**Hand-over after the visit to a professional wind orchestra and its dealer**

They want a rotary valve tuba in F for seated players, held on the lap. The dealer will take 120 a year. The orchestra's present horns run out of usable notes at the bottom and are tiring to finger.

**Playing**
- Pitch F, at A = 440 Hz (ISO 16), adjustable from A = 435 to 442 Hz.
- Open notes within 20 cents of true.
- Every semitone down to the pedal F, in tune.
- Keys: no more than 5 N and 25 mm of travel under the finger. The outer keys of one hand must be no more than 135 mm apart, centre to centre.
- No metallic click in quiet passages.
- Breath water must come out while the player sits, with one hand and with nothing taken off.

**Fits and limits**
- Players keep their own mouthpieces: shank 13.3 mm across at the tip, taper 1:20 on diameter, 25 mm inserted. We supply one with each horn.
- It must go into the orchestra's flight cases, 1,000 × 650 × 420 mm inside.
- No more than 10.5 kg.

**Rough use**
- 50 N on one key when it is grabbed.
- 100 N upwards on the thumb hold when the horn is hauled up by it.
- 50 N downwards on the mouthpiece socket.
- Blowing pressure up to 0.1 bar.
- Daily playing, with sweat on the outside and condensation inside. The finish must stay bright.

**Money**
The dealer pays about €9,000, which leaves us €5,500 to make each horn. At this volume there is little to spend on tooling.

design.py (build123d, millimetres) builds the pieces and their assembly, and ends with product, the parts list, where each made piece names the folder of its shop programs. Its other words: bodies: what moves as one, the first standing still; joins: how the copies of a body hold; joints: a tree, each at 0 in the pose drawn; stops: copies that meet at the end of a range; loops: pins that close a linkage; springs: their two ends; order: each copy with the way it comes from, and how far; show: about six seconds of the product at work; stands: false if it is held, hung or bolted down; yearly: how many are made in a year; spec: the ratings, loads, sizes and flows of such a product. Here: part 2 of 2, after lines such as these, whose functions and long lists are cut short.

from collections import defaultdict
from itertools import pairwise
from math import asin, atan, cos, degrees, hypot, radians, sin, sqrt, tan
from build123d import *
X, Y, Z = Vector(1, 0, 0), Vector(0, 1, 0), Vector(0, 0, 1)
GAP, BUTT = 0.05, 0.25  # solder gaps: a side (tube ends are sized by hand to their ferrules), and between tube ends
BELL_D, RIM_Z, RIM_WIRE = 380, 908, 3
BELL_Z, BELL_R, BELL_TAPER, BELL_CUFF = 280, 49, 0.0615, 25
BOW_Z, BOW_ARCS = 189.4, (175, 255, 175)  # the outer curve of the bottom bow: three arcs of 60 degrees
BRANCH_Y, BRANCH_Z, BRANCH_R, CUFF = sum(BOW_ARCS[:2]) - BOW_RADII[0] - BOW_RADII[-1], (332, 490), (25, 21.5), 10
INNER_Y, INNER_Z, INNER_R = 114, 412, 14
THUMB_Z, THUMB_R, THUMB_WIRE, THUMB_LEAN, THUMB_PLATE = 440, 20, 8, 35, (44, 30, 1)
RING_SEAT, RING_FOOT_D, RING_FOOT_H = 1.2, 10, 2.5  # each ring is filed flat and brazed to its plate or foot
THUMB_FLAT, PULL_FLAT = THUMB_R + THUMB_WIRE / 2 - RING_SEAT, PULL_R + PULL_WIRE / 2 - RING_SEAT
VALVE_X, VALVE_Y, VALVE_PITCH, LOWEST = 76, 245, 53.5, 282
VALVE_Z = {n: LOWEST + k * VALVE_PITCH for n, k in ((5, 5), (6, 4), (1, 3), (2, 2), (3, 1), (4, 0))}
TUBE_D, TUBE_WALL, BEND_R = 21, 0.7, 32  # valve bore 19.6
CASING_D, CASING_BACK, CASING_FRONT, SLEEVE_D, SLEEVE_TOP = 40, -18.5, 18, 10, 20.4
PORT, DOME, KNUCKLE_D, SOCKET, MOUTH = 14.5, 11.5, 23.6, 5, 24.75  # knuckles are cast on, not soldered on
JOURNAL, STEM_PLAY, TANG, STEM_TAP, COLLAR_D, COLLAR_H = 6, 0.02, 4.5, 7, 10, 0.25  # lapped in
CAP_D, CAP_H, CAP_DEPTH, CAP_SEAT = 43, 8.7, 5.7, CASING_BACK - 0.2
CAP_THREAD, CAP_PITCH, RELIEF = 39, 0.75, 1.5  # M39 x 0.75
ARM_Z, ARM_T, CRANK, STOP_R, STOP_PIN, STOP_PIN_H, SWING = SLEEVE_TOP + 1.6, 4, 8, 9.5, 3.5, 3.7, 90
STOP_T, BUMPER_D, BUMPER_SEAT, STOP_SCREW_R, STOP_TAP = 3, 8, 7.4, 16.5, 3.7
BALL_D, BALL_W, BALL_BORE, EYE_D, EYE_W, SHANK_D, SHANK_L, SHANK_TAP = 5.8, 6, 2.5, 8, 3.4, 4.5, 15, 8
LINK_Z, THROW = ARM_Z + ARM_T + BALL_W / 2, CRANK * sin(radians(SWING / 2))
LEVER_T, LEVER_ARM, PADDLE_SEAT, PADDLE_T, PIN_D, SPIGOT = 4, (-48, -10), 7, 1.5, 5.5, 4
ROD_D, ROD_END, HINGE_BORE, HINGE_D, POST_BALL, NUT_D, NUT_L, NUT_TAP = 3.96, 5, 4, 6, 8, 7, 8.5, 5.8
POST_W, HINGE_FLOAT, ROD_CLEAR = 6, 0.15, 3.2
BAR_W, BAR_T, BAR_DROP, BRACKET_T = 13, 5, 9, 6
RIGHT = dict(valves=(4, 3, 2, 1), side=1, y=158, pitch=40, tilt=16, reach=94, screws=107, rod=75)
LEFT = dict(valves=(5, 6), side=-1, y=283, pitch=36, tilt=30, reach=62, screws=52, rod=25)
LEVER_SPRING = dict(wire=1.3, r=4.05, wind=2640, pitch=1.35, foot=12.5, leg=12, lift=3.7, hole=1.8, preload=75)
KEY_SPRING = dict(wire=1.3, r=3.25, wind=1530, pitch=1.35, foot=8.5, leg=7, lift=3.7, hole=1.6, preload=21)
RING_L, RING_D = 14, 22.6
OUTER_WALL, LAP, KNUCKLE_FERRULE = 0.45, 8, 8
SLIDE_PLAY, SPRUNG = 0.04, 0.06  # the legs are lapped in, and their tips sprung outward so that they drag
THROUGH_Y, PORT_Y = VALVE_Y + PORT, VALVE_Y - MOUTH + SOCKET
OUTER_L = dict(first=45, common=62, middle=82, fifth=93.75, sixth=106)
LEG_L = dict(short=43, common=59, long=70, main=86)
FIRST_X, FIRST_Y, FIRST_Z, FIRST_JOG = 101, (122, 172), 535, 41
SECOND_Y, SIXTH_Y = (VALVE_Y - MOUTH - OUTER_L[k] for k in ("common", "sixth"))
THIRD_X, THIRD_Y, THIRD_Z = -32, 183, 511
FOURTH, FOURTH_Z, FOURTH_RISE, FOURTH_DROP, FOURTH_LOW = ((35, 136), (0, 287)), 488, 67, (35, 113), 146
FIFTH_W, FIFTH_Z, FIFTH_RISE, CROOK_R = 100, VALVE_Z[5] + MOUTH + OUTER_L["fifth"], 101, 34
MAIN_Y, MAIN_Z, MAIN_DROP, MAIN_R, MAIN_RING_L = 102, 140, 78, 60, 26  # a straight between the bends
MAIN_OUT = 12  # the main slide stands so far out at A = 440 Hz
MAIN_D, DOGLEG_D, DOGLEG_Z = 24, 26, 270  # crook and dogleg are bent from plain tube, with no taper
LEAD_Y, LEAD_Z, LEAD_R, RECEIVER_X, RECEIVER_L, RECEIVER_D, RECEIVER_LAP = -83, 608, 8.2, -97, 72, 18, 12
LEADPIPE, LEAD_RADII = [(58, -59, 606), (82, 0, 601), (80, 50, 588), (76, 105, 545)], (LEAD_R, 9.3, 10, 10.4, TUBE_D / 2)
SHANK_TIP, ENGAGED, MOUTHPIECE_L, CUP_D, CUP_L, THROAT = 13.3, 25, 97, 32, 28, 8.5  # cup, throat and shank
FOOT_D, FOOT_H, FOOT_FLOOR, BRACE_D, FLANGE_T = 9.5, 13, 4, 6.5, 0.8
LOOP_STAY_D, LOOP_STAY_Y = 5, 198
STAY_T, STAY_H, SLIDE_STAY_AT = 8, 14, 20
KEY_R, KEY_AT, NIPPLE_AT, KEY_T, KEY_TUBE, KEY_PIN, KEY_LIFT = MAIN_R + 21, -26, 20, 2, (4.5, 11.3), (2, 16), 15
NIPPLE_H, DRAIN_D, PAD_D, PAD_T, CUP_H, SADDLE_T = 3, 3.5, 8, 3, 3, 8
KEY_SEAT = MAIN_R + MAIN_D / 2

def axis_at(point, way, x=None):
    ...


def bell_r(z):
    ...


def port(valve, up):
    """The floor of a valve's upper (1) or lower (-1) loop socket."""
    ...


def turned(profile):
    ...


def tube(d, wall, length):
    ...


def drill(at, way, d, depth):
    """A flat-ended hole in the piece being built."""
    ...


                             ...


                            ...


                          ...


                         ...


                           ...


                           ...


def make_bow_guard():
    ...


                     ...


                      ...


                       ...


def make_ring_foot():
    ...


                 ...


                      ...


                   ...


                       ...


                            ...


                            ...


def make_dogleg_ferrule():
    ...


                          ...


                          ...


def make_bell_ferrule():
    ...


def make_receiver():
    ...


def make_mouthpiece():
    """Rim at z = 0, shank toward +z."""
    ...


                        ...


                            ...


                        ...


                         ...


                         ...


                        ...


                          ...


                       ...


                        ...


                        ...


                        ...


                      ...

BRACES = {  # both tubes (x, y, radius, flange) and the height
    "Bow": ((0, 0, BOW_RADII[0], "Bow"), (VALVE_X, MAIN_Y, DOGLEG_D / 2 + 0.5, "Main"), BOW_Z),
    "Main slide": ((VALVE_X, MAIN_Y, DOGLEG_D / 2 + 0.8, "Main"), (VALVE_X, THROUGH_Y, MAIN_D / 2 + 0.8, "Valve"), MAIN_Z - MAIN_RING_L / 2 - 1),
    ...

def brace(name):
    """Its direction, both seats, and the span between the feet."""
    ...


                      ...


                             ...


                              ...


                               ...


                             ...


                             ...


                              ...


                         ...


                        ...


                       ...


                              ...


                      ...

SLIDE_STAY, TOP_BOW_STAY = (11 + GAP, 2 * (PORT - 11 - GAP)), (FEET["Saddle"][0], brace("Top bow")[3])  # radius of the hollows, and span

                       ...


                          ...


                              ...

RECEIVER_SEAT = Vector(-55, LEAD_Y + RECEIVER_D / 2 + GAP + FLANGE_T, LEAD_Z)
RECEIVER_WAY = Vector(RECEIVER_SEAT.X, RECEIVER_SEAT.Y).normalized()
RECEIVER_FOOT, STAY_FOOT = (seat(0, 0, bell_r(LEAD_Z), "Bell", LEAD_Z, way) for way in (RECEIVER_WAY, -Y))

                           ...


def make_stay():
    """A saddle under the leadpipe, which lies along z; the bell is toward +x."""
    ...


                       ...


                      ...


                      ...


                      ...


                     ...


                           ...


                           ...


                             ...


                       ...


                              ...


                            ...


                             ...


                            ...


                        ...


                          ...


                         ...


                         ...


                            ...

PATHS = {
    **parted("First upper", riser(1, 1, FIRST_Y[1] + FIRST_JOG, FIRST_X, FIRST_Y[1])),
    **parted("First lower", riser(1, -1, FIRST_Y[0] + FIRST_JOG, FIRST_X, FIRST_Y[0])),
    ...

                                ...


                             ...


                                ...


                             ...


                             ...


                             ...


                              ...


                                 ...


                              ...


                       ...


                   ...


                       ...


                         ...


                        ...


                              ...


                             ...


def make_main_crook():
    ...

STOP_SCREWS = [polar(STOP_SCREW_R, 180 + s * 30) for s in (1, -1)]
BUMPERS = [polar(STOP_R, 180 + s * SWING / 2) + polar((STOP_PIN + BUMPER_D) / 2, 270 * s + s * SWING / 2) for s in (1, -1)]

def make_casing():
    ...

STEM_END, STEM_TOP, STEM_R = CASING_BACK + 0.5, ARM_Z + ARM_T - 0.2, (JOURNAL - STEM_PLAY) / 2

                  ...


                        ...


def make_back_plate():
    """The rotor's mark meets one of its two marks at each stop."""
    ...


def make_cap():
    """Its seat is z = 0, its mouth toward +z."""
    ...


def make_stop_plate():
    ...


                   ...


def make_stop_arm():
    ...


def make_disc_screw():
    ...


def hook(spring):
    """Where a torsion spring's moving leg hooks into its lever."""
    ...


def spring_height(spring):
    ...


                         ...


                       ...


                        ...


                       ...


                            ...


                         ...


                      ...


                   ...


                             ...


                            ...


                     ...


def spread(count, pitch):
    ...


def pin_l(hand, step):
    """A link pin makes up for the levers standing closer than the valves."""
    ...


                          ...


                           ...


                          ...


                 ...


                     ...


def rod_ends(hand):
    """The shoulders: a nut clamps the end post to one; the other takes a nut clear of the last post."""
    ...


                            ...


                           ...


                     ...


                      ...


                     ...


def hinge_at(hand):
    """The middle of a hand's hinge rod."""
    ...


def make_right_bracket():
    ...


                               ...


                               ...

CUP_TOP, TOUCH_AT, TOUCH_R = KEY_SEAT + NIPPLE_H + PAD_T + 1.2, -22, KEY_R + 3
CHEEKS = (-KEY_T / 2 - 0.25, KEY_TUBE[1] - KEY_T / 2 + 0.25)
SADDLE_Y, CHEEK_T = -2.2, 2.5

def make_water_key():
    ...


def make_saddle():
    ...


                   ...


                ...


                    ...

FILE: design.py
# Bought parts
def pan_screw(d, length, head, height):
    with BuildPart() as part:
        add(turned([(0, -length), (d / 2, -length), (d / 2, 0), (head / 2, 0), (head / 2, height, 0.6 * height), (0, height)]))
        with Locations((0, 0, height)):
            for turn in (0, 90):
                Box(0.55 * head, 0.13 * head, height, rotation=(0, 0, turn), mode=Mode.SUBTRACT)
    return part.part


def make_stop_screw(): return pan_screw(2, 6, 4, 1.6)
def make_bar_screw(): return pan_screw(3, 10, 5.6, 2.4)
def make_key_pin(): return tube(KEY_PIN[0], 0, KEY_PIN[1])

def make_right_link_rod(): return turned([(0, 0), (1.5, 0), (1.5, -RIGHT["rod"]), (0, -RIGHT["rod"])])
def make_left_link_rod(): return turned([(0, 0), (1.5, 0), (1.5, -LEFT["rod"]), (0, -LEFT["rod"])])


def make_ball_screw():
    with BuildPart() as part:
        add(turned([(0, -10), (1.25, -10), (1.25, 0), (2.25, 0), (2.25, 2.5, 0.25), (0, 2.5)]))
        with BuildSketch(Plane.XY.offset(2.5)):
            RegularPolygon(1, 6, major_radius=False)
        extrude(amount=-1.3, mode=Mode.SUBTRACT)
    return part.part


def make_lock_nut():
    with BuildPart() as part:
        with BuildSketch():
            RegularPolygon(5.5 / 2, 6, major_radius=False)
            Circle(1.5, mode=Mode.SUBTRACT)
        extrude(amount=2.4)
    return part.part


def make_joint_eye():
    with BuildPart() as part:
        Cylinder(EYE_D / 2, EYE_W)
        with Locations(Plane.YZ.offset(EYE_D / 2 - 0.5)):
            add(tube(SHANK_D, 0, SHANK_L - EYE_D / 2 + 0.5))
        Sphere(BALL_D / 2 + 0.03, mode=Mode.SUBTRACT)
        drill(X * SHANK_L, -X, 3, SHANK_TAP)  # tapped M3
    return part.part


def make_joint_ball():
    with BuildPart() as part:
        Sphere(BALL_D / 2)
        Cylinder(1.9, BALL_W)
        drill(-Z * BALL_W, Z, BALL_BORE, 2 * BALL_W)
    return part.part


# Where each copy goes, what it is joined to, and the way it comes from, in the order of assembly
PLACES, BODIES, JOINS, JOINTS, STOPS, LOOPS, SPRINGS = defaultdict(list), defaultdict(list, frame=[]), [], [], [], [], []


def fit(steps, piece, place, way=None, to=(), join="solder", body="frame", travel=150):
    """Adds a copy, and its step if steps are given. way: a direction, or a list of moves out of its place.
    Solder is silver braze in seams and within the braces, rings, levers, their frames and the water key, and soft solder elsewhere."""
    PLACES[piece].append(place)
    copy = f"{piece}-{len(PLACES[piece])}"
    BODIES[body].append(copy)
    JOINS.extend([copy, other, join] for other in to)
    if steps is not None:
        put(steps, [copy], way, travel)
    return copy


def put(steps, copies, way, travel=150):
    how = {} if way is None else {"path": way} if isinstance(way, list) else {"from": way, "travel": travel}
    steps.append({"put": copies, **how})


def put_group(steps, name, group, way, travel=150):
    steps.append({"group": name, "steps": group})
    put(steps, ["@" + name], way, travel)


def fit_brace(steps, name, first, second=(), body="frame"):
    """Brazed up aside, then laid on the first tube. Returns the far flange."""
    (way, near, far, span), group = brace(name), []
    rod = (name + " brace", near[1][1] * Pos(0, 0, FOOT_FLOOR))
    last = fit(group, *near[0], to=first, body=body)
    for piece, place in [near[1], rod, far[1], far[0]] if span > 2 * FOOT_H + 1 else [(rod[0], near[1][1]), far[0]]:
        last = fit(group, piece, place, way, [last], body=body, travel=20)
    JOINS.extend([last, other, "solder"] for other in second)
    put_group(steps, f"{name.lower()} brace", group, way, 5)
    return last


def fit_halves(steps, pieces, places, way, body="frame"):
    first = fit(steps, pieces[0], places[0], body=body)
    return first, fit(steps, pieces[1], places[1], way, [first], body=body)  # brazed, then balled out smooth and round


def fit_body(steps):
    home, group = Location(), []
    bow = fit_halves(steps, ("Back bottom bow", "Front bottom bow"), (home, home), X)
    guard = fit(steps, "Bow guard", home, -Z, bow, travel=250)
    fit(steps, "Guard wire", Pos(PATHS["Guard wire"][0]), -Z, [guard], travel=250)
    ferrule = fit(steps, "Bell ferrule", Pos(0, 0, BELL_Z), Z, bow)
    branch = fit(group, "Branch", Pos(0, BRANCH_Y, BRANCH_Z[0] + BUTT))
    fit(group, "Lower ferrule", Pos(0, BRANCH_Y, BRANCH_Z[0]), Z, [branch, *bow], travel=200)
    put_group(steps, "outer branch", group, Z)
    upper, group = fit(steps, "Upper ferrule", Pos(0, BRANCH_Y, BRANCH_Z[1]), Z, [branch]), []
    top = fit_halves(group, ("Back top bow", "Front top bow"), (home, home), X)
    fit(group, "Dogleg ferrule", axis_at((0, INNER_Y, INNER_Z + CUFF), -Z), -Z, top)
    JOINS.extend([half, upper, "solder"] for half in top)
    put_group(steps, "top bow", group, Z, 250)
    fit_brace(steps, "Bell", top, ["Bell tail-1"])
    group = []
    wire = fit(group, "Rim wire", Pos(0, 0, RIM_Z))
    flare = fit(group, "Bell", home, Z, [wire], "crimp", travel=300)  # the rim is rolled tight round the wire
    tail = fit(group, "Bell tail", Pos(0, 0, BELL_Z), -Z, [flare, ferrule])
    put_group(steps, "bell", group, [Z * 40, -Y * 400])
    lean = axis_at((bell_r(THUMB_Z) + GAP, 0, THUMB_Z), X, Z) * Rot(0, -degrees(atan(BELL_TAPER)), 0)
    group = []
    plate = fit(group, "Thumb plate", lean, to=[tail])
    fit(group, "Thumb ring", lean * Pos(0, 0, THUMB_PLATE[2] + THUMB_FLAT) * Rot(0, 0, -THUMB_LEAN) * Rot(0, 90, 0), X, [plate])
    put_group(steps, "thumb ring", group, X)
    fit_brace(steps, "Bow", bow[1:], ["Main outer tube-1"])


def valve_at(n):
    return Pos(VALVE_X, VALVE_Y, VALVE_Z[n]) * Rot(0, 90 if n < 5 else -90, 0)


CASINGS = {n: f"Casing-{k}" for k, n in enumerate(VALVE_Z, 1)}
SLIDES = {  # the mouths of the two outer tubes, and the way of the pull
    "first": ([(FIRST_X, y, FIRST_Z) for y in FIRST_Y], Z),
    "second": ([(VALVE_X, SECOND_Y, VALVE_Z[2] + s * PORT) for s in (1, -1)], -Y),
    "third": ([(THIRD_X, y, THIRD_Z) for y in (THIRD_Y + 2 * PORT, THIRD_Y)], Z),
    "fourth": ([(*p, FOURTH_Z) for p in FOURTH], Z),
    "fifth": ([(VALVE_X, y, FIFTH_Z) for y in (THROUGH_Y - FIFTH_W, THROUGH_Y)], Z),
    "sixth": ([(VALVE_X, SIXTH_Y, VALVE_Z[6] + s * PORT) for s in (1, -1)], -Y),
    "main": ([(VALVE_X, y, MAIN_Z + MAIN_OUT) for y in (THROUGH_Y, MAIN_Y)], -Z),
}
OUTERS = {}


def fit_valve_section(steps):
    def loop(piece, on):
        return fit(steps, piece, Pos(PATHS[piece][0]), -Y, [on], travel=300)

    def parted_loop(name, on):
        group, (seam, ahead) = [], (Vector(*c[:3]) for c in PATHS[f"{name} tube"][:2])
        way = (ahead - seam).normalized()
        knuckle = fit(group, f"{name} knuckle", Pos(PATHS[f"{name} knuckle"][0]), to=[on])
        ferrule = fit(group, "Knuckle ferrule", axis_at(seam - way * KNUCKLE_FERRULE / 2, way), way, [knuckle], travel=20)
        rest = fit(group, f"{name} tube", Pos(seam), way, [ferrule], travel=20)
        if name == "Fourth lower":
            fit(group, "Loop ferrule", axis_at((VALVE_X, RIGHT["y"] - 4, port(4, -1)[2]), Y), Y, [knuckle], travel=80)
        put_group(steps, f"{name.lower()} loop", group, -Y, 300)
        return rest

    def stayed(slide, piece, ons):
        mouths, way = SLIDES[slide]
        a, b = (Vector(m) - way * SLIDE_STAY_AT for m in mouths)
        across = (b - a).normalized()
        stay = fit(steps, "Slide stay", axis_at(a + across * SLIDE_STAY[0], across, way), way, [outer(slide, 0, piece, ons[0])])
        JOINS.append([stay, outer(slide, 1, piece, ons[1]), "solder"])

    def outer(slide, k, piece, on):
        mouths, way = SLIDES[slide]
        OUTERS[slide, k] = fit(steps, piece, axis_at(mouths[k], -way), way, [on])
        return OUTERS[slide, k]

    link = None
    for n, z in VALVE_Z.items():
        fit(steps, "Casing", valve_at(n), link and -Z, [link] if link else [])
        piece = "Valve tube" if n != 4 else "Exit tube"
        link = fit(steps, piece, axis_at((VALVE_X, THROUGH_Y, z - MOUTH + SOCKET), -Z), -Z, [CASINGS[n]])
    fit(steps, "Joint ring", Pos(VALVE_X, THROUGH_Y, MAIN_Z + MAIN_OUT + OUTER_L["middle"]), -Z, [link])
    outer("fifth", 1, "Long outer tube", fit(steps, "Valve tube", Pos(VALVE_X, THROUGH_Y, VALVE_Z[5] + MOUTH - SOCKET), Z, [CASINGS[5]]))
    fit_brace(steps, "Branch", [outer("main", 0, "Middle outer tube", link)], ["Front bottom bow-1"])
    low = parted_loop("Fourth lower", CASINGS[4])
    outer("fourth", 1, "Middle outer tube", low)
    stayed("third", "Outer tube", [loop(piece, CASINGS[3]) for piece in ("Third lower tube", "Third upper tube")])
    riser4 = loop("Fourth upper tube", CASINGS[4])
    fit(steps, "Loop stay", Pos(VALVE_X, LOOP_STAY_Y, port(4, -1)[2] + TUBE_D / 2), X, ["Fourth lower knuckle-1", riser4])
    outer("first", 1, "First outer tube", parted_loop("First upper", CASINGS[1]))
    flange = fit_brace(steps, "First outer", [OUTERS["first", 1]])
    JOINS.append([flange, outer("first", 0, "First outer tube", parted_loop("First lower", CASINGS[1])), "solder"])
    flanges = fit_brace(steps, "First loop", ["First lower tube-1"]), fit_brace(steps, "Third loop", [OUTERS["third", 1]])
    outer("fourth", 0, "Middle outer tube", riser4)
    JOINS.extend([flange, OUTERS["fourth", 0], "solder"] for flange in flanges)
    fit_brace(steps, "Top bow", [OUTERS["fourth", 0]], ["Front top bow-1"])
    fit_brace(steps, "Fourth loop", [low], ["Branch-1"])
    flange = fit_brace(steps, "Fifth outer", [OUTERS["fifth", 1]])
    JOINS.append([flange, outer("fifth", 0, "Outer tube", loop("Fifth tube", CASINGS[5])), "solder"])
    for slide, n, piece in (("second", 2, "Outer tube"), ("sixth", 6, "Sixth outer tube")):
        stayed(slide, piece, [fit(steps, "Valve tube", axis_at(port(n, up), -Y), -Y, [CASINGS[n]]) for up in (1, -1)])
    for on, z in (("Loop ferrule-1", port(4, -1)[2]), (OUTERS["sixth", 1], port(6, -1)[2])):
        fit(steps, "Right bracket", axis_at((VALVE_X, RIGHT["y"], z), -Y, X), X, [on])
    for piece, on, s in (("Upper left bracket", OUTERS["fifth", 1], 1), ("Lower left bracket", CASINGS[6], -1)):
        fit(steps, piece, axis_at((VALVE_X, THROUGH_Y, hinge_at(LEFT).Z + s * LEFT["screws"]), -Z, Y), Y, [on])
    fit_brace(steps, "Valve", [CASINGS[1], CASINGS[2]], ["Branch-1"])


def fit_tubing(steps):
    group = []
    fit_valve_section(group)
    put_group(steps, "valve section", group, [Vector(10, -4), X * 300])
    dogleg = fit(steps, "Dogleg", Pos(PATHS["Dogleg"][0]), [-Z * 12, Vector(150, -40)], ["Dogleg ferrule-1"])
    group = []
    OUTERS["main", 1] = fit(group, "Main outer tube", Pos(VALVE_X, MAIN_Y, MAIN_Z + MAIN_OUT))
    fit(group, "Main sleeve", axis_at((VALVE_X, MAIN_Y, DOGLEG_Z), -Z), Z, [OUTERS["main", 1]])
    JOINS.append([OUTERS["main", 1], dogleg, "solder"])
    put_group(steps, "main outer tube", group, [-Z * 10, X * 150])
    group = []
    stay = fit(group, "Stay", axis_at((0, LEAD_Y, LEAD_Z), X, Y), -Y, [fit(group, *STAY_FOOT[0], to=["Bell tail-1"])])
    put_group(steps, "stay", group, -Y)
    group, way = [], RECEIVER_WAY
    foot = fit(group, *RECEIVER_FOOT[1], way, [fit(group, *RECEIVER_FOOT[0], to=["Bell tail-1"])])
    arm = fit(group, "Receiver brace", axis_at(RECEIVER_SEAT, -way, Z.cross(way)), way, [foot])
    saddle = fit(group, "Receiver flange", axis_at(RECEIVER_SEAT - Y * FLANGE_T, Y, X), -Y, [arm])
    put_group(steps, "receiver brace", group, way)
    group = []
    pipe = fit_halves(group, ("Lower leadpipe", "Upper leadpipe"), (Location(), Location()), Z)
    fit(group, "Receiver", axis_at((RECEIVER_X, LEAD_Y, LEAD_Z), X), -X, [*pipe, saddle])
    JOINS.extend([half, other, "solder"] for half in pipe for other in (stay, CASINGS[5]))
    put_group(steps, "leadpipe", group, [-Y * 8, X * 3, -Y * 400])

def fit_valve(steps, n):
    at, side, body = valve_at(n), 1 if n < 5 else -1, f"rotor {n}"
    front, arm_at = X * side, at * Pos(0, 0, ARM_Z) * Rot(0, 0, -side * SWING / 2)
    fit(steps, "Sixth rotor" if n == 6 else "Rotor", at * Rot(0, 0, 90 * (n == 5)), -front, body=body)  # the top valve takes the leadpipe at its side
    fit(steps, "Back plate", at * Pos(0, 0, CAP_SEAT), -front, [CASINGS[n]], "press")
    fit(steps, "Cap", at * Pos(0, 0, CAP_SEAT), -front)
    stop = fit(steps, "Stop plate", at * Pos(0, 0, CASING_FRONT), front)
    put(steps, [fit(None, "Stop screw", at * Pos(p + Z * (CASING_FRONT + STOP_T))) for p in STOP_SCREWS], front)
    bumpers = [fit(None, "Bumper", at * Pos(p + Z * CASING_FRONT), to=[stop], join="press") for p in BUMPERS]
    put(steps, bumpers, front)
    arm = fit(steps, "Stop arm", arm_at, front, body=body)
    JOINTS.append({"name": body, "type": "hinge", "on": "frame", "moves": body, "at": at.position, "axis": X, "range": [0, SWING]})
    STOPS.extend({"joint": body, "at": a, "between": [arm, b]} for a, b in zip((0, SWING), bumpers[::-side]))
    return arm_at


def fit_spring(steps, piece, spring, at, body, lever_t, way):
    copy = fit(steps, piece, at, way, body=body, travel=30)
    ends = (-spring["foot"], spring["r"], spring_height(spring)), hook(spring) - Z * lever_t / 2
    SPRINGS.append({"copy": copy, "from": ["frame", (at * Pos(ends[0])).position], "to": [body, (at * Pos(ends[1])).position]})


LEVER_SWING = degrees(asin(-LEVER_ARM[1] / hypot(*LEVER_ARM)) + asin((2 * THROW + LEVER_ARM[1]) / hypot(*LEVER_ARM)))


def fit_action(steps, hand, name):
    side, count, frame, pins = hand["side"], len(hand["valves"]), [], []
    base, up, along = Pos(hinge_at(hand)) * Rot(90 - 90 * side, 0, 0), Z * side, Y * side
    rail = fit(frame, f"{name} bar", base * axis_at((-BAR_DROP - BAR_T, 0, 0), X, Z))
    for k, z in enumerate(spread(count + 1, hand["pitch"])):
        fit(frame, "Post" if k else "End post", base * axis_at((0, 0, z), X, Z), X, [rail])
    for n, step in zip(hand["valves"], spread(count, 1)):
        arm_at, body, group = fit_valve(steps, n), f"lever {n}", []
        at, out = base * Pos(0, 0, step * hand["pitch"]), 1 if step > 0 else -1
        blade = fit(group, f"{name} lever", at, body=body)
        fit(group, f"{name} hinge tube", at * Pos(0, 0, -hinge_l(hand) / 2), up, [blade], body=body)
        seat = at * Rot(0, 0, -hand["tilt"]) * axis_at((PADDLE_SEAT, -hand["reach"], 0), X, Y)
        fit(group, "Teardrop paddle" if side > 0 else "Round paddle", seat, X, [blade], body=body)
        pin_at = at * axis_at((*LEVER_ARM, out * LEVER_T / 2), Z * out)
        pin = "Left" if side < 0 else "Long" if abs(step) > 1 else "Short"
        fit(group, f"{pin} link pin", pin_at, up * out, [blade], body=body)
        fit_spring(group, "Lever spring", LEVER_SPRING, at, body, LEVER_T, up)
        put_group(frame, body, group, [X * 12, -along * 150])
        near, far = pin_at * Pos(0, 0, pin_l(hand, abs(step)) + BALL_W / 2), arm_at * Pos(CRANK, 0, ARM_T + BALL_W / 2)
        pins.append((near, body, up * out))
        group = []
        fit(group, f"{name} link rod", axis_at((near.position + far.position + along * hand["rod"]) / 2, along), body=f"link {n}")
        for place, owner in ((axis_at(near.position, Z, along), body), (axis_at(far.position, X, -along), f"rotor {n}")):
            end = -along if owner == body else along
            fit(group, "Lock nut", place * axis_at(X * SHANK_L, X), end, body=f"link {n}", travel=20)
            put(group, [fit(None, "Joint eye", place, body=f"link {n}"), fit(None, "Joint ball", place, body=owner)], end, 20)
        put_group(steps, f"link {n}", group, X if side > 0 else [-X * 7, Y * 200])
        fit(steps, "Ball screw", far * Pos(0, 0, BALL_W / 2), X * side, body=f"rotor {n}")
        fit(steps, "Disc screw", arm_at * Pos(0, 0, ARM_T), X * side, body=f"rotor {n}")
        JOINTS.append({"name": body, "type": "hinge", "on": "frame", "moves": body, "at": at.position, "axis": -up, "range": [0, LEVER_SWING]})
        JOINTS.append({"name": f"link {n}", "type": "ball", "on": body, "moves": f"link {n}", "at": near.position, "axis": Z, "range": {"tilt": [-5, 5], "lean": [-5, 5], "turn": [-20, 20]}})
        LOOPS.append({"between": [f"link {n}", f"rotor {n}"], "type": "ball", "at": far.position, "axis": X})
    fit(frame, f"{name} hinge rod", base, up, travel=200)
    low, high = rod_ends(hand)
    for z, way in ((low - POST_W, -up), (high, up)):
        fit(frame, "Ball nut", axis_at(base.position + up * z, way), way)
    put_group(steps, f"{name.lower()} levers", frame, X if side > 0 else [Y * 15, X * 150])
    put(steps, [fit(None, "Bar screw", base * axis_at((-BAR_DROP, 0, z), X)) for z in spread(2, 2 * hand["screws"])], X)
    for near, body, way in pins:
        fit(steps, "Ball screw", near * Pos(0, 0, BALL_W / 2), [way * 11, -Y * side * 8, X * 150], body=body)


def fit_water_key(steps, crook_copy):
    centre = Vector(VALVE_X, THROUGH_Y - MAIN_R, MAIN_Z - MAIN_RING_L / 2 - MAIN_DROP + MAIN_R)
    out, drain, tail = (Y.rotate(Axis.X, KEY_AT - a) for a in (0, NIPPLE_AT, TOUCH_AT))
    at, body, group = axis_at(centre + out * KEY_R, -X, out), "water key", []
    fit(steps, "Nipple", axis_at(centre + drain * KEY_SEAT, drain, drain.cross(X)), drain, [crook_copy], body="main slide")
    saddle = fit(steps, "Saddle", at * axis_at((0, SADDLE_Y, 0), Y, Z), out, [crook_copy], body="main slide")
    key = fit(group, "Water key", at, body=body)
    fit(group, "Key tube", at * Pos(0, 0, -KEY_T / 2), -X, [key], body=body)
    fit(group, "Key touch", axis_at(centre + tail * TOUCH_R, tail, tail.cross(X)), tail, [key], body=body)
    cup = fit(group, "Pad cup", axis_at(centre + drain * (KEY_SEAT + NIPPLE_H + PAD_T), drain), -drain, [key], body=body)
    fit(group, "Pad", axis_at(centre + drain * (KEY_SEAT + NIPPLE_H), drain), -drain, [cup], "glue", body)
    fit_spring(group, "Key spring", KEY_SPRING, at, body, KEY_T, -X)
    SPRINGS[-1]["from"][0] = "main slide"
    put_group(steps, body, group, out)
    fit(steps, "Key pin", at * Pos(0, 0, (sum(CHEEKS) - KEY_PIN[1]) / 2), X, [saddle], "press", "main slide")
    JOINTS.append({"name": body, "type": "hinge", "on": "main slide", "moves": body, "at": at.position, "axis": X, "range": [0, KEY_LIFT]})
    STOPS.extend([{"joint": body, "at": 0, "between": ["Pad-1", "Nipple-1"]}, {"joint": body, "at": KEY_LIFT, "between": [key, crook_copy]}])


def fit_slide(steps, name, piece, leg_pieces, leg_l, *way_out):
    (mouths, way), body, group = SLIDES[name], f"{name} slide", []
    ring_l, drawn = (MAIN_RING_L, MAIN_OUT) if name == "main" else (RING_L, 0)
    mouths = [Vector(m) + way * drawn for m in mouths]
    ends, across = [m + way * ring_l / 2 for m in mouths], (mouths[1] - mouths[0]).normalized()
    places = [axis_at(a, (b - a).cross(way), b - a) for a, b in (ends, ends[::-1])]
    if piece.endswith("half"):
        bow = fit_halves(group, (piece, piece), places, way.cross(across), body)
    else:
        bow = [fit(group, piece, places[0], body=body)]
    if f"{name.title()} slide" in BRACES:  # the brace stands between two sleeves, which go on together
        pair, k = [], int(name == "main")
        pieces = ("Small main ring", "Large main ring") if k else (f"{name.title()} sleeve",) * 2
        seats = [axis_at(m + way * RING_L * (1 - k), way) for m in mouths]
        first = fit(pair, pieces[k], seats[k], to=bow, body=body)
        flange = fit_brace(pair, f"{name.title()} slide", [first], body=body)
        rings = fit(pair, pieces[1 - k], seats[1 - k], across * (1 - 2 * k), [*bow, flange], body=body), first
        put_group(group, f"{name} sleeves", pair, -way)
    if name != "main":
        rings = [fit(group, "Joint ring", axis_at(m, way), -way, bow, body=body) for m in mouths]
    legs = [fit(group, p, axis_at(e - way * BUTT, across * s * SPRUNG - way * leg_l), -way, [r], body=body) for p, e, r, s in zip(leg_pieces, ends, rings, (-1, 1))]
    if name in ("second", "sixth"):
        crown, ring = (ends[0] + ends[1]) / 2 + way * (RING_L / 2 + PORT + TUBE_D / 2 + GAP), []
        foot = fit(ring, "Ring foot", axis_at(crown, way, across), to=bow, body=body)
        fit(ring, "Pull ring", axis_at(crown + way * (RING_FOOT_H + PULL_FLAT), X, -way), way, [foot], body=body)
        put_group(group, f"{name} ring", ring, way)
    pull = leg_l - ring_l / 2 - drawn
    JOINTS.append({"name": body, "type": "slide", "on": "frame", "moves": body, "at": mouths[0], "axis": way, "range": [-drawn, pull - 6], "comes_out": True, "holds_by": [legs[0], OUTERS[name, 0]]})
    STOPS.append({"joint": body, "at": -drawn, "between": [rings[0], OUTERS[name, 0]]})
    if name == "main":
        fit_water_key(group, bow[0])
    put_group(steps, body, group, [way * (pull + 1), *way_out])


ORDER = []
fit_body(ORDER)
fit_tubing(ORDER)
fit_action(ORDER, LEFT, "Left")
fit_action(ORDER, RIGHT, "Right")
fit_slide(ORDER, "first", "First crook half", ["Short leg"] * 2, LEG_L["short"], X * 200)
fit_slide(ORDER, "second", "Narrow crook half", ["Short leg"] * 2, LEG_L["short"], -Y * 300)
fit_slide(ORDER, "fourth", "Fourth crook", ["Long leg"] * 2, LEG_L["long"], Vector(10, 21), -Z * 16, Vector(-10, 3), -X * 200)
fit_slide(ORDER, "third", "Narrow crook half", ["Slide leg"] * 2, LEG_L["common"], -X * 200)
fit_slide(ORDER, "fifth", "Fifth crook", ["Slide leg"] * 2, LEG_L["common"], X * 200)
fit_slide(ORDER, "sixth", "Narrow crook half", ["Short leg"] * 2, LEG_L["short"], -Y * 10, X * 200)
fit_slide(ORDER, "main", "Main crook", ["Small main leg", "Large main leg"], LEG_L["main"], X * 200)
LIPS = Vector(RECEIVER_X + ENGAGED - MOUTHPIECE_L, LEAD_Y, LEAD_Z)
fit(ORDER, "Mouthpiece", axis_at(LIPS, X), -X, body="mouthpiece")
# the mouthpiece is twisted into its taper and sticks there
JOINTS.append({"name": "mouthpiece", "type": "slide", "on": "frame", "moves": "mouthpiece", "at": LIPS, "axis": -X, "range": [0, ENGAGED + 5], "loose": True})


def copies(name, piece):
    return [place * piece for place in PLACES[name]]


if __name__ == "__main__":
    assembly = Compound(children=[
        *copies("Back bottom bow", make_back_bottom_bow()),  # Back bottom bow
        *copies("Front bottom bow", make_front_bottom_bow()),  # Front bottom bow
        *copies("Bow guard", make_bow_guard()),  # Bow guard
        *copies("Guard wire", make_guard_wire()),  # Guard wire
        *copies("Bell ferrule", make_bell_ferrule()),  # Bell ferrule
        *copies("Lower ferrule", make_lower_ferrule()),  # Lower ferrule
        *copies("Branch", make_branch()),  # Branch
        *copies("Upper ferrule", make_upper_ferrule()),  # Upper ferrule
        *copies("Back top bow", make_back_top_bow()),  # Back top bow
        *copies("Front top bow", make_front_top_bow()),  # Front top bow
        *copies("Dogleg ferrule", make_dogleg_ferrule()),  # Dogleg ferrule
        *copies("Rim wire", make_rim_wire()),  # Rim wire
        *copies("Bell", make_bell()),  # Bell
        *copies("Bell tail", make_bell_tail()),  # Bell tail
        *copies("Thumb plate", make_thumb_plate()),  # Thumb plate
        *copies("Thumb ring", make_thumb_ring()),  # Thumb ring
        *copies("Receiver flange", make_receiver_flange()),  # Receiver flange
        *copies("Loop flange", make_loop_flange()),  # Loop flange
        *copies("Slide flange", make_slide_flange()),  # Slide flange
        *copies("Valve flange", make_valve_flange()),  # Valve flange
        *copies("Main flange", make_main_flange()),  # Main flange
        *copies("Branch flange", make_branch_flange()),  # Branch flange
        *copies("Bow flange", make_bow_flange()),  # Bow flange
        *copies("Bell flange", make_bell_flange()),  # Bell flange
        *copies("Bell foot", make_bell_foot()),  # Bell foot
        *copies("Branch foot", make_branch_foot()),  # Branch foot
        *copies("Bell brace", make_bell_brace()),  # Bell brace
        *copies("Bow brace", make_bow_brace()),  # Bow brace
        *copies("Saddle foot", make_saddle_foot()),  # Saddle foot
        *copies("Branch brace", make_branch_brace()),  # Branch brace
        *copies("Dogleg", make_dogleg()),  # Dogleg
        *copies("Main outer tube", make_main_outer_tube()),  # Main outer tube
        *copies("Main sleeve", make_main_sleeve()),  # Main sleeve
        *copies("Casing", make_casing()),  # Casing
        *copies("Valve tube", make_valve_tube()),  # Valve tube
        *copies("Exit tube", make_exit_tube()),  # Exit tube
        *copies("Joint ring", make_joint_ring()),  # Joint ring
        *copies("Long outer tube", make_long_outer_tube()),  # Long outer tube
        *copies("Middle outer tube", make_middle_outer_tube()),  # Middle outer tube
        *copies("Outer tube", make_outer_tube()),  # Outer tube
        *copies("Sixth outer tube", make_sixth_outer_tube()),  # Sixth outer tube
        *copies("Fourth lower knuckle", make_fourth_lower_knuckle()),  # Fourth lower knuckle
        *copies("Fourth lower tube", make_fourth_lower_tube()),  # Fourth lower tube
        *copies("Loop ferrule", make_loop_ferrule()),  # Loop ferrule
        *copies("Knuckle ferrule", make_knuckle_ferrule()),  # Knuckle ferrule
        *copies("Third lower tube", make_third_lower_tube()),  # Third lower tube
        *copies("Third upper tube", make_third_upper_tube()),  # Third upper tube
        *copies("Fourth upper tube", make_fourth_upper_tube()),  # Fourth upper tube
        *copies("Loop stay", make_loop_stay()),  # Loop stay
        *copies("Slide stay", make_slide_stay()),  # Slide stay
        *copies("First upper knuckle", make_first_upper_knuckle()),  # First upper knuckle
        *copies("First upper tube", make_first_upper_tube()),  # First upper tube
        *copies("First outer tube", make_first_outer_tube()),  # First outer tube
        *copies("First outer brace", make_first_outer_brace()),  # First outer brace
        *copies("First lower knuckle", make_first_lower_knuckle()),  # First lower knuckle
        *copies("First lower tube", make_first_lower_tube()),  # First lower tube
        *copies("First loop brace", make_first_loop_brace()),  # First loop brace
        *copies("Third loop brace", make_third_loop_brace()),  # Third loop brace
        *copies("Top bow brace", make_top_bow_brace()),  # Top bow brace
        *copies("Fifth outer brace", make_fifth_outer_brace()),  # Fifth outer brace
        *copies("Fifth tube", make_fifth_tube()),  # Fifth tube
        *copies("Right bracket", make_right_bracket()),  # Right bracket
        *copies("Upper left bracket", make_upper_left_bracket()),  # Upper left bracket
        *copies("Lower left bracket", make_lower_left_bracket()),  # Lower left bracket
        *copies("Fourth loop brace", make_fourth_loop_brace()),  # Fourth loop brace
        *copies("Stay", make_stay()),  # Stay
        *copies("Valve brace", make_valve_brace()),  # Valve brace
        *copies("Receiver brace", make_receiver_brace()),  # Receiver brace
        *copies("Lower leadpipe", make_lower_leadpipe()),  # Lower leadpipe
        *copies("Upper leadpipe", make_upper_leadpipe()),  # Upper leadpipe
        *copies("Receiver", make_receiver()),  # Receiver
        *copies("Left bar", make_left_bar()),  # Left bar
        *copies("Post", make_post()),  # Post
        *copies("End post", make_end_post()),  # End post
        *copies("Rotor", make_rotor()),  # Rotor
        *copies("Sixth rotor", make_sixth_rotor()),  # Sixth rotor
        *copies("Back plate", make_back_plate()),  # Back plate
        *copies("Cap", make_cap()),  # Cap
        *copies("Stop plate", make_stop_plate()),  # Stop plate
        *copies("Stop screw", make_stop_screw()),  # Stop screw
        *copies("Bumper", make_bumper()),  # Bumper
        *copies("Stop arm", make_stop_arm()),  # Stop arm
        *copies("Left lever", make_left_lever()),  # Left lever
        *copies("Left hinge tube", make_left_hinge_tube()),  # Left hinge tube
        *copies("Round paddle", make_round_paddle()),  # Round paddle
        *copies("Left link pin", make_left_link_pin()),  # Left link pin
        *copies("Lever spring", make_lever_spring()),  # Lever spring
        *copies("Left link rod", make_left_link_rod()),  # Left link rod
        *copies("Lock nut", make_lock_nut()),  # Lock nut
        *copies("Joint eye", make_joint_eye()),  # Joint eye
        *copies("Joint ball", make_joint_ball()),  # Joint ball
        *copies("Ball screw", make_ball_screw()),  # Ball screw
        *copies("Disc screw", make_disc_screw()),  # Disc screw
        *copies("Left hinge rod", make_left_hinge_rod()),  # Left hinge rod
        *copies("Ball nut", make_ball_nut()),  # Ball nut
        *copies("Bar screw", make_bar_screw()),  # Bar screw
        *copies("Right bar", make_right_bar()),  # Right bar
        *copies("Right lever", make_right_lever()),  # Right lever
        *copies("Right hinge tube", make_right_hinge_tube()),  # Right hinge tube
        *copies("Teardrop paddle", make_teardrop_paddle()),  # Teardrop paddle
        *copies("Long link pin", make_long_link_pin()),  # Long link pin
        *copies("Right link rod", make_right_link_rod()),  # Right link rod
        *copies("Short link pin", make_short_link_pin()),  # Short link pin
        *copies("Right hinge rod", make_right_hinge_rod()),  # Right hinge rod
        *copies("First crook half", make_first_crook_half()),  # First crook half
        *copies("Short leg", make_short_leg()),  # Short leg
        *copies("Narrow crook half", make_narrow_crook_half()),  # Narrow crook half
        *copies("Pull ring", make_pull_ring()),  # Pull ring
        *copies("Ring foot", make_ring_foot()),  # Ring foot
        *copies("Slide leg", make_slide_leg()),  # Slide leg
        *copies("Fourth crook", make_fourth_crook()),  # Fourth crook
        *copies("Fourth sleeve", make_fourth_sleeve()),  # Fourth sleeve
        *copies("Fourth slide brace", make_fourth_slide_brace()),  # Fourth slide brace
        *copies("Long leg", make_long_leg()),  # Long leg
        *copies("Fifth crook", make_fifth_crook()),  # Fifth crook
        *copies("Fifth sleeve", make_fifth_sleeve()),  # Fifth sleeve
        *copies("Fifth slide brace", make_fifth_slide_brace()),  # Fifth slide brace
        *copies("Main crook", make_main_crook()),  # Main crook
        *copies("Large main ring", make_large_main_ring()),  # Large main ring
        *copies("Main slide brace", make_main_slide_brace()),  # Main slide brace
        *copies("Small main ring", make_small_main_ring()),  # Small main ring
        *copies("Small main leg", make_small_main_leg()),  # Small main leg
        *copies("Large main leg", make_large_main_leg()),  # Large main leg
        *copies("Nipple", make_nipple()),  # Nipple
        *copies("Saddle", make_saddle()),  # Saddle
        *copies("Water key", make_water_key()),  # Water key
        *copies("Key tube", make_key_tube()),  # Key tube
        *copies("Key touch", make_key_touch()),  # Key touch
        *copies("Pad cup", make_pad_cup()),  # Pad cup
        *copies("Pad", make_pad()),  # Pad
        *copies("Key spring", make_key_spring()),  # Key spring
        *copies("Key pin", make_key_pin()),  # Key pin
        *copies("Mouthpiece", make_mouthpiece()),  # Mouthpiece
    ])


def thread(male, d, pitch, start, length, way=Z):
    return {"male": male, "d": d, "pitch": pitch, "from": start, "to": start + way * length}


BOUGHT_JOINT = {"bought": "miniature ball joint M3, bore 2.5", "finish": "stainless steel"}
PIECES = {name: {"folder": name.lower().replace(" ", "_"), "material": "nickel silver", "finish": "silver"} for name in PLACES}
for name in [*PATHS, "Bell", "Bell tail", "Branch", "Valve tube", "Exit tube", "Thumb ring", "Pull ring", *(n for n in PLACES if n.endswith(" bow"))]:
    PIECES[name]["material"] = "brass C260"
for name, material, finish in (
        ("Casing", "brass CC754S", "silver"), ("Cap", "brass C360", "silver"), ("Mouthpiece", "brass C360", "silver"),
        ("Rim wire", "brass C260", "brass"), ("Back plate", "phosphor bronze", "bronze"), ("Bumper", "rubber NBR", "black rubber"), ("Pad", "cork", "cork"),
        *((n, "brass C360", "brass") for n in ("Rotor", "Sixth rotor")),
        *((n, "stainless steel 303", "stainless steel") for n in ("Right hinge rod", "Left hinge rod")),
        *((n, "stainless spring steel 301", "stainless steel") for n in ("Lever spring", "Key spring"))):
    PIECES[name].update(material=material, finish=finish)
PIECES["Bell"]["set"] = True

for name, threads in {
    "Casing": [thread(True, CAP_THREAD, CAP_PITCH, Z * (CASING_BACK + 0.5), 4)],
    "Cap": [thread(False, CAP_THREAD, CAP_PITCH, Z * RELIEF, CAP_DEPTH - RELIEF)],
    **{n: [thread(False, 3, 0.5, Z * STEM_TOP, -STEM_TAP)] for n in ("Rotor", "Sixth rotor")},
    "Disc screw": [thread(True, 3, 0.5, -Z, -4.5)],
    "Ball nut": [thread(False, 3, 0.5, Vector(), NUT_TAP)],
    **{f"{n} hinge rod": [thread(True, 3, 0.5, Z * (low - 1), 1 - POST_W - ROD_END), thread(True, 3, 0.5, Z * (high + 1), ROD_END - 1)]
       for n, (low, high) in (("Right", rod_ends(RIGHT)), ("Left", rod_ends(LEFT)))},
}.items():
    PIECES[name]["threads"] = threads
PIECES.update({
    "Stop screw": {"bought": "ISO7045 M2x6", "finish": "stainless steel"},
    "Ball screw": {"bought": "ISO4762 M2.5x10", "finish": "stainless steel"},
    "Bar screw": {"bought": "ISO7045 M3x10", "finish": "stainless steel"},
    "Lock nut": {"bought": "ISO4032 M3", "finish": "stainless steel"},
    "Key pin": {"bought": "ISO2338 2x16", "finish": "stainless steel"},
    "Right link rod": {"bought": f"ROD M3x{RIGHT['rod']}", "finish": "stainless steel"},
    "Left link rod": {"bought": f"ROD M3x{LEFT['rod']}", "finish": "stainless steel"},
    "Joint eye": {**BOUGHT_JOINT, "material": "phosphor bronze", "grams": 1.6, "threads": [thread(False, 3, 0.5, X * SHANK_L, -SHANK_TAP, X)]},
    "Joint ball": {**BOUGHT_JOINT, "material": "stainless steel", "grams": 0.6},
})

product = {
    "name": "Six-valve rotary tuba in F",
    "yearly": 120,
    "pieces": PIECES,
    "bodies": BODIES,
    "joins": JOINS,
    "joints": JOINTS,
    "stops": STOPS,
    "loops": LOOPS,
    "springs": SPRINGS,
    "order": ORDER,
    "stands": False,  # held on the player's lap
    "spec": {
        "grams": 9800,
        "work": [{"drive": f"lever {n}", "by": "finger", "out": f"rotor {n}", "travel": SWING} for n in (1, 5)],
        "loads": [{"joint": "lever 4", "newtons": 50}, {"on": "Thumb ring-1", "newtons": 100, "way": Z}, {"on": "Receiver-1", "newtons": 50, "way": -Z}],
        "flows": [{"of": "air", "bar": 0.1, "in": Vector(RECEIVER_X + 45, LEAD_Y, LEAD_Z), "out": Z * (BELL_Z + BELL_CUFF), "bore": 12},
                  {"of": "air", "bar": 0.1, "in": Vector(LEADPIPE[1]), "out": Z * BOW_Z, "open": {f"lever {n}": LEVER_SWING for n in VALVE_Z}}],  # through all six loops
    },
    "show": [{"move": {f"lever {n}": LEVER_SWING * (n in down) for n in VALVE_Z}, "seconds": 0.5} for down in ((1,), (2,), (1, 3), (4,), (2, 4, 5), (1, 6), ())]
    + [{"move": {"main slide": 45, "fifth slide": 30, "water key": KEY_LIFT}, "seconds": 1.2}, {"move": {"main slide": 0, "fifth slide": 0, "water key": 0}, "seconds": 1.2}],
}
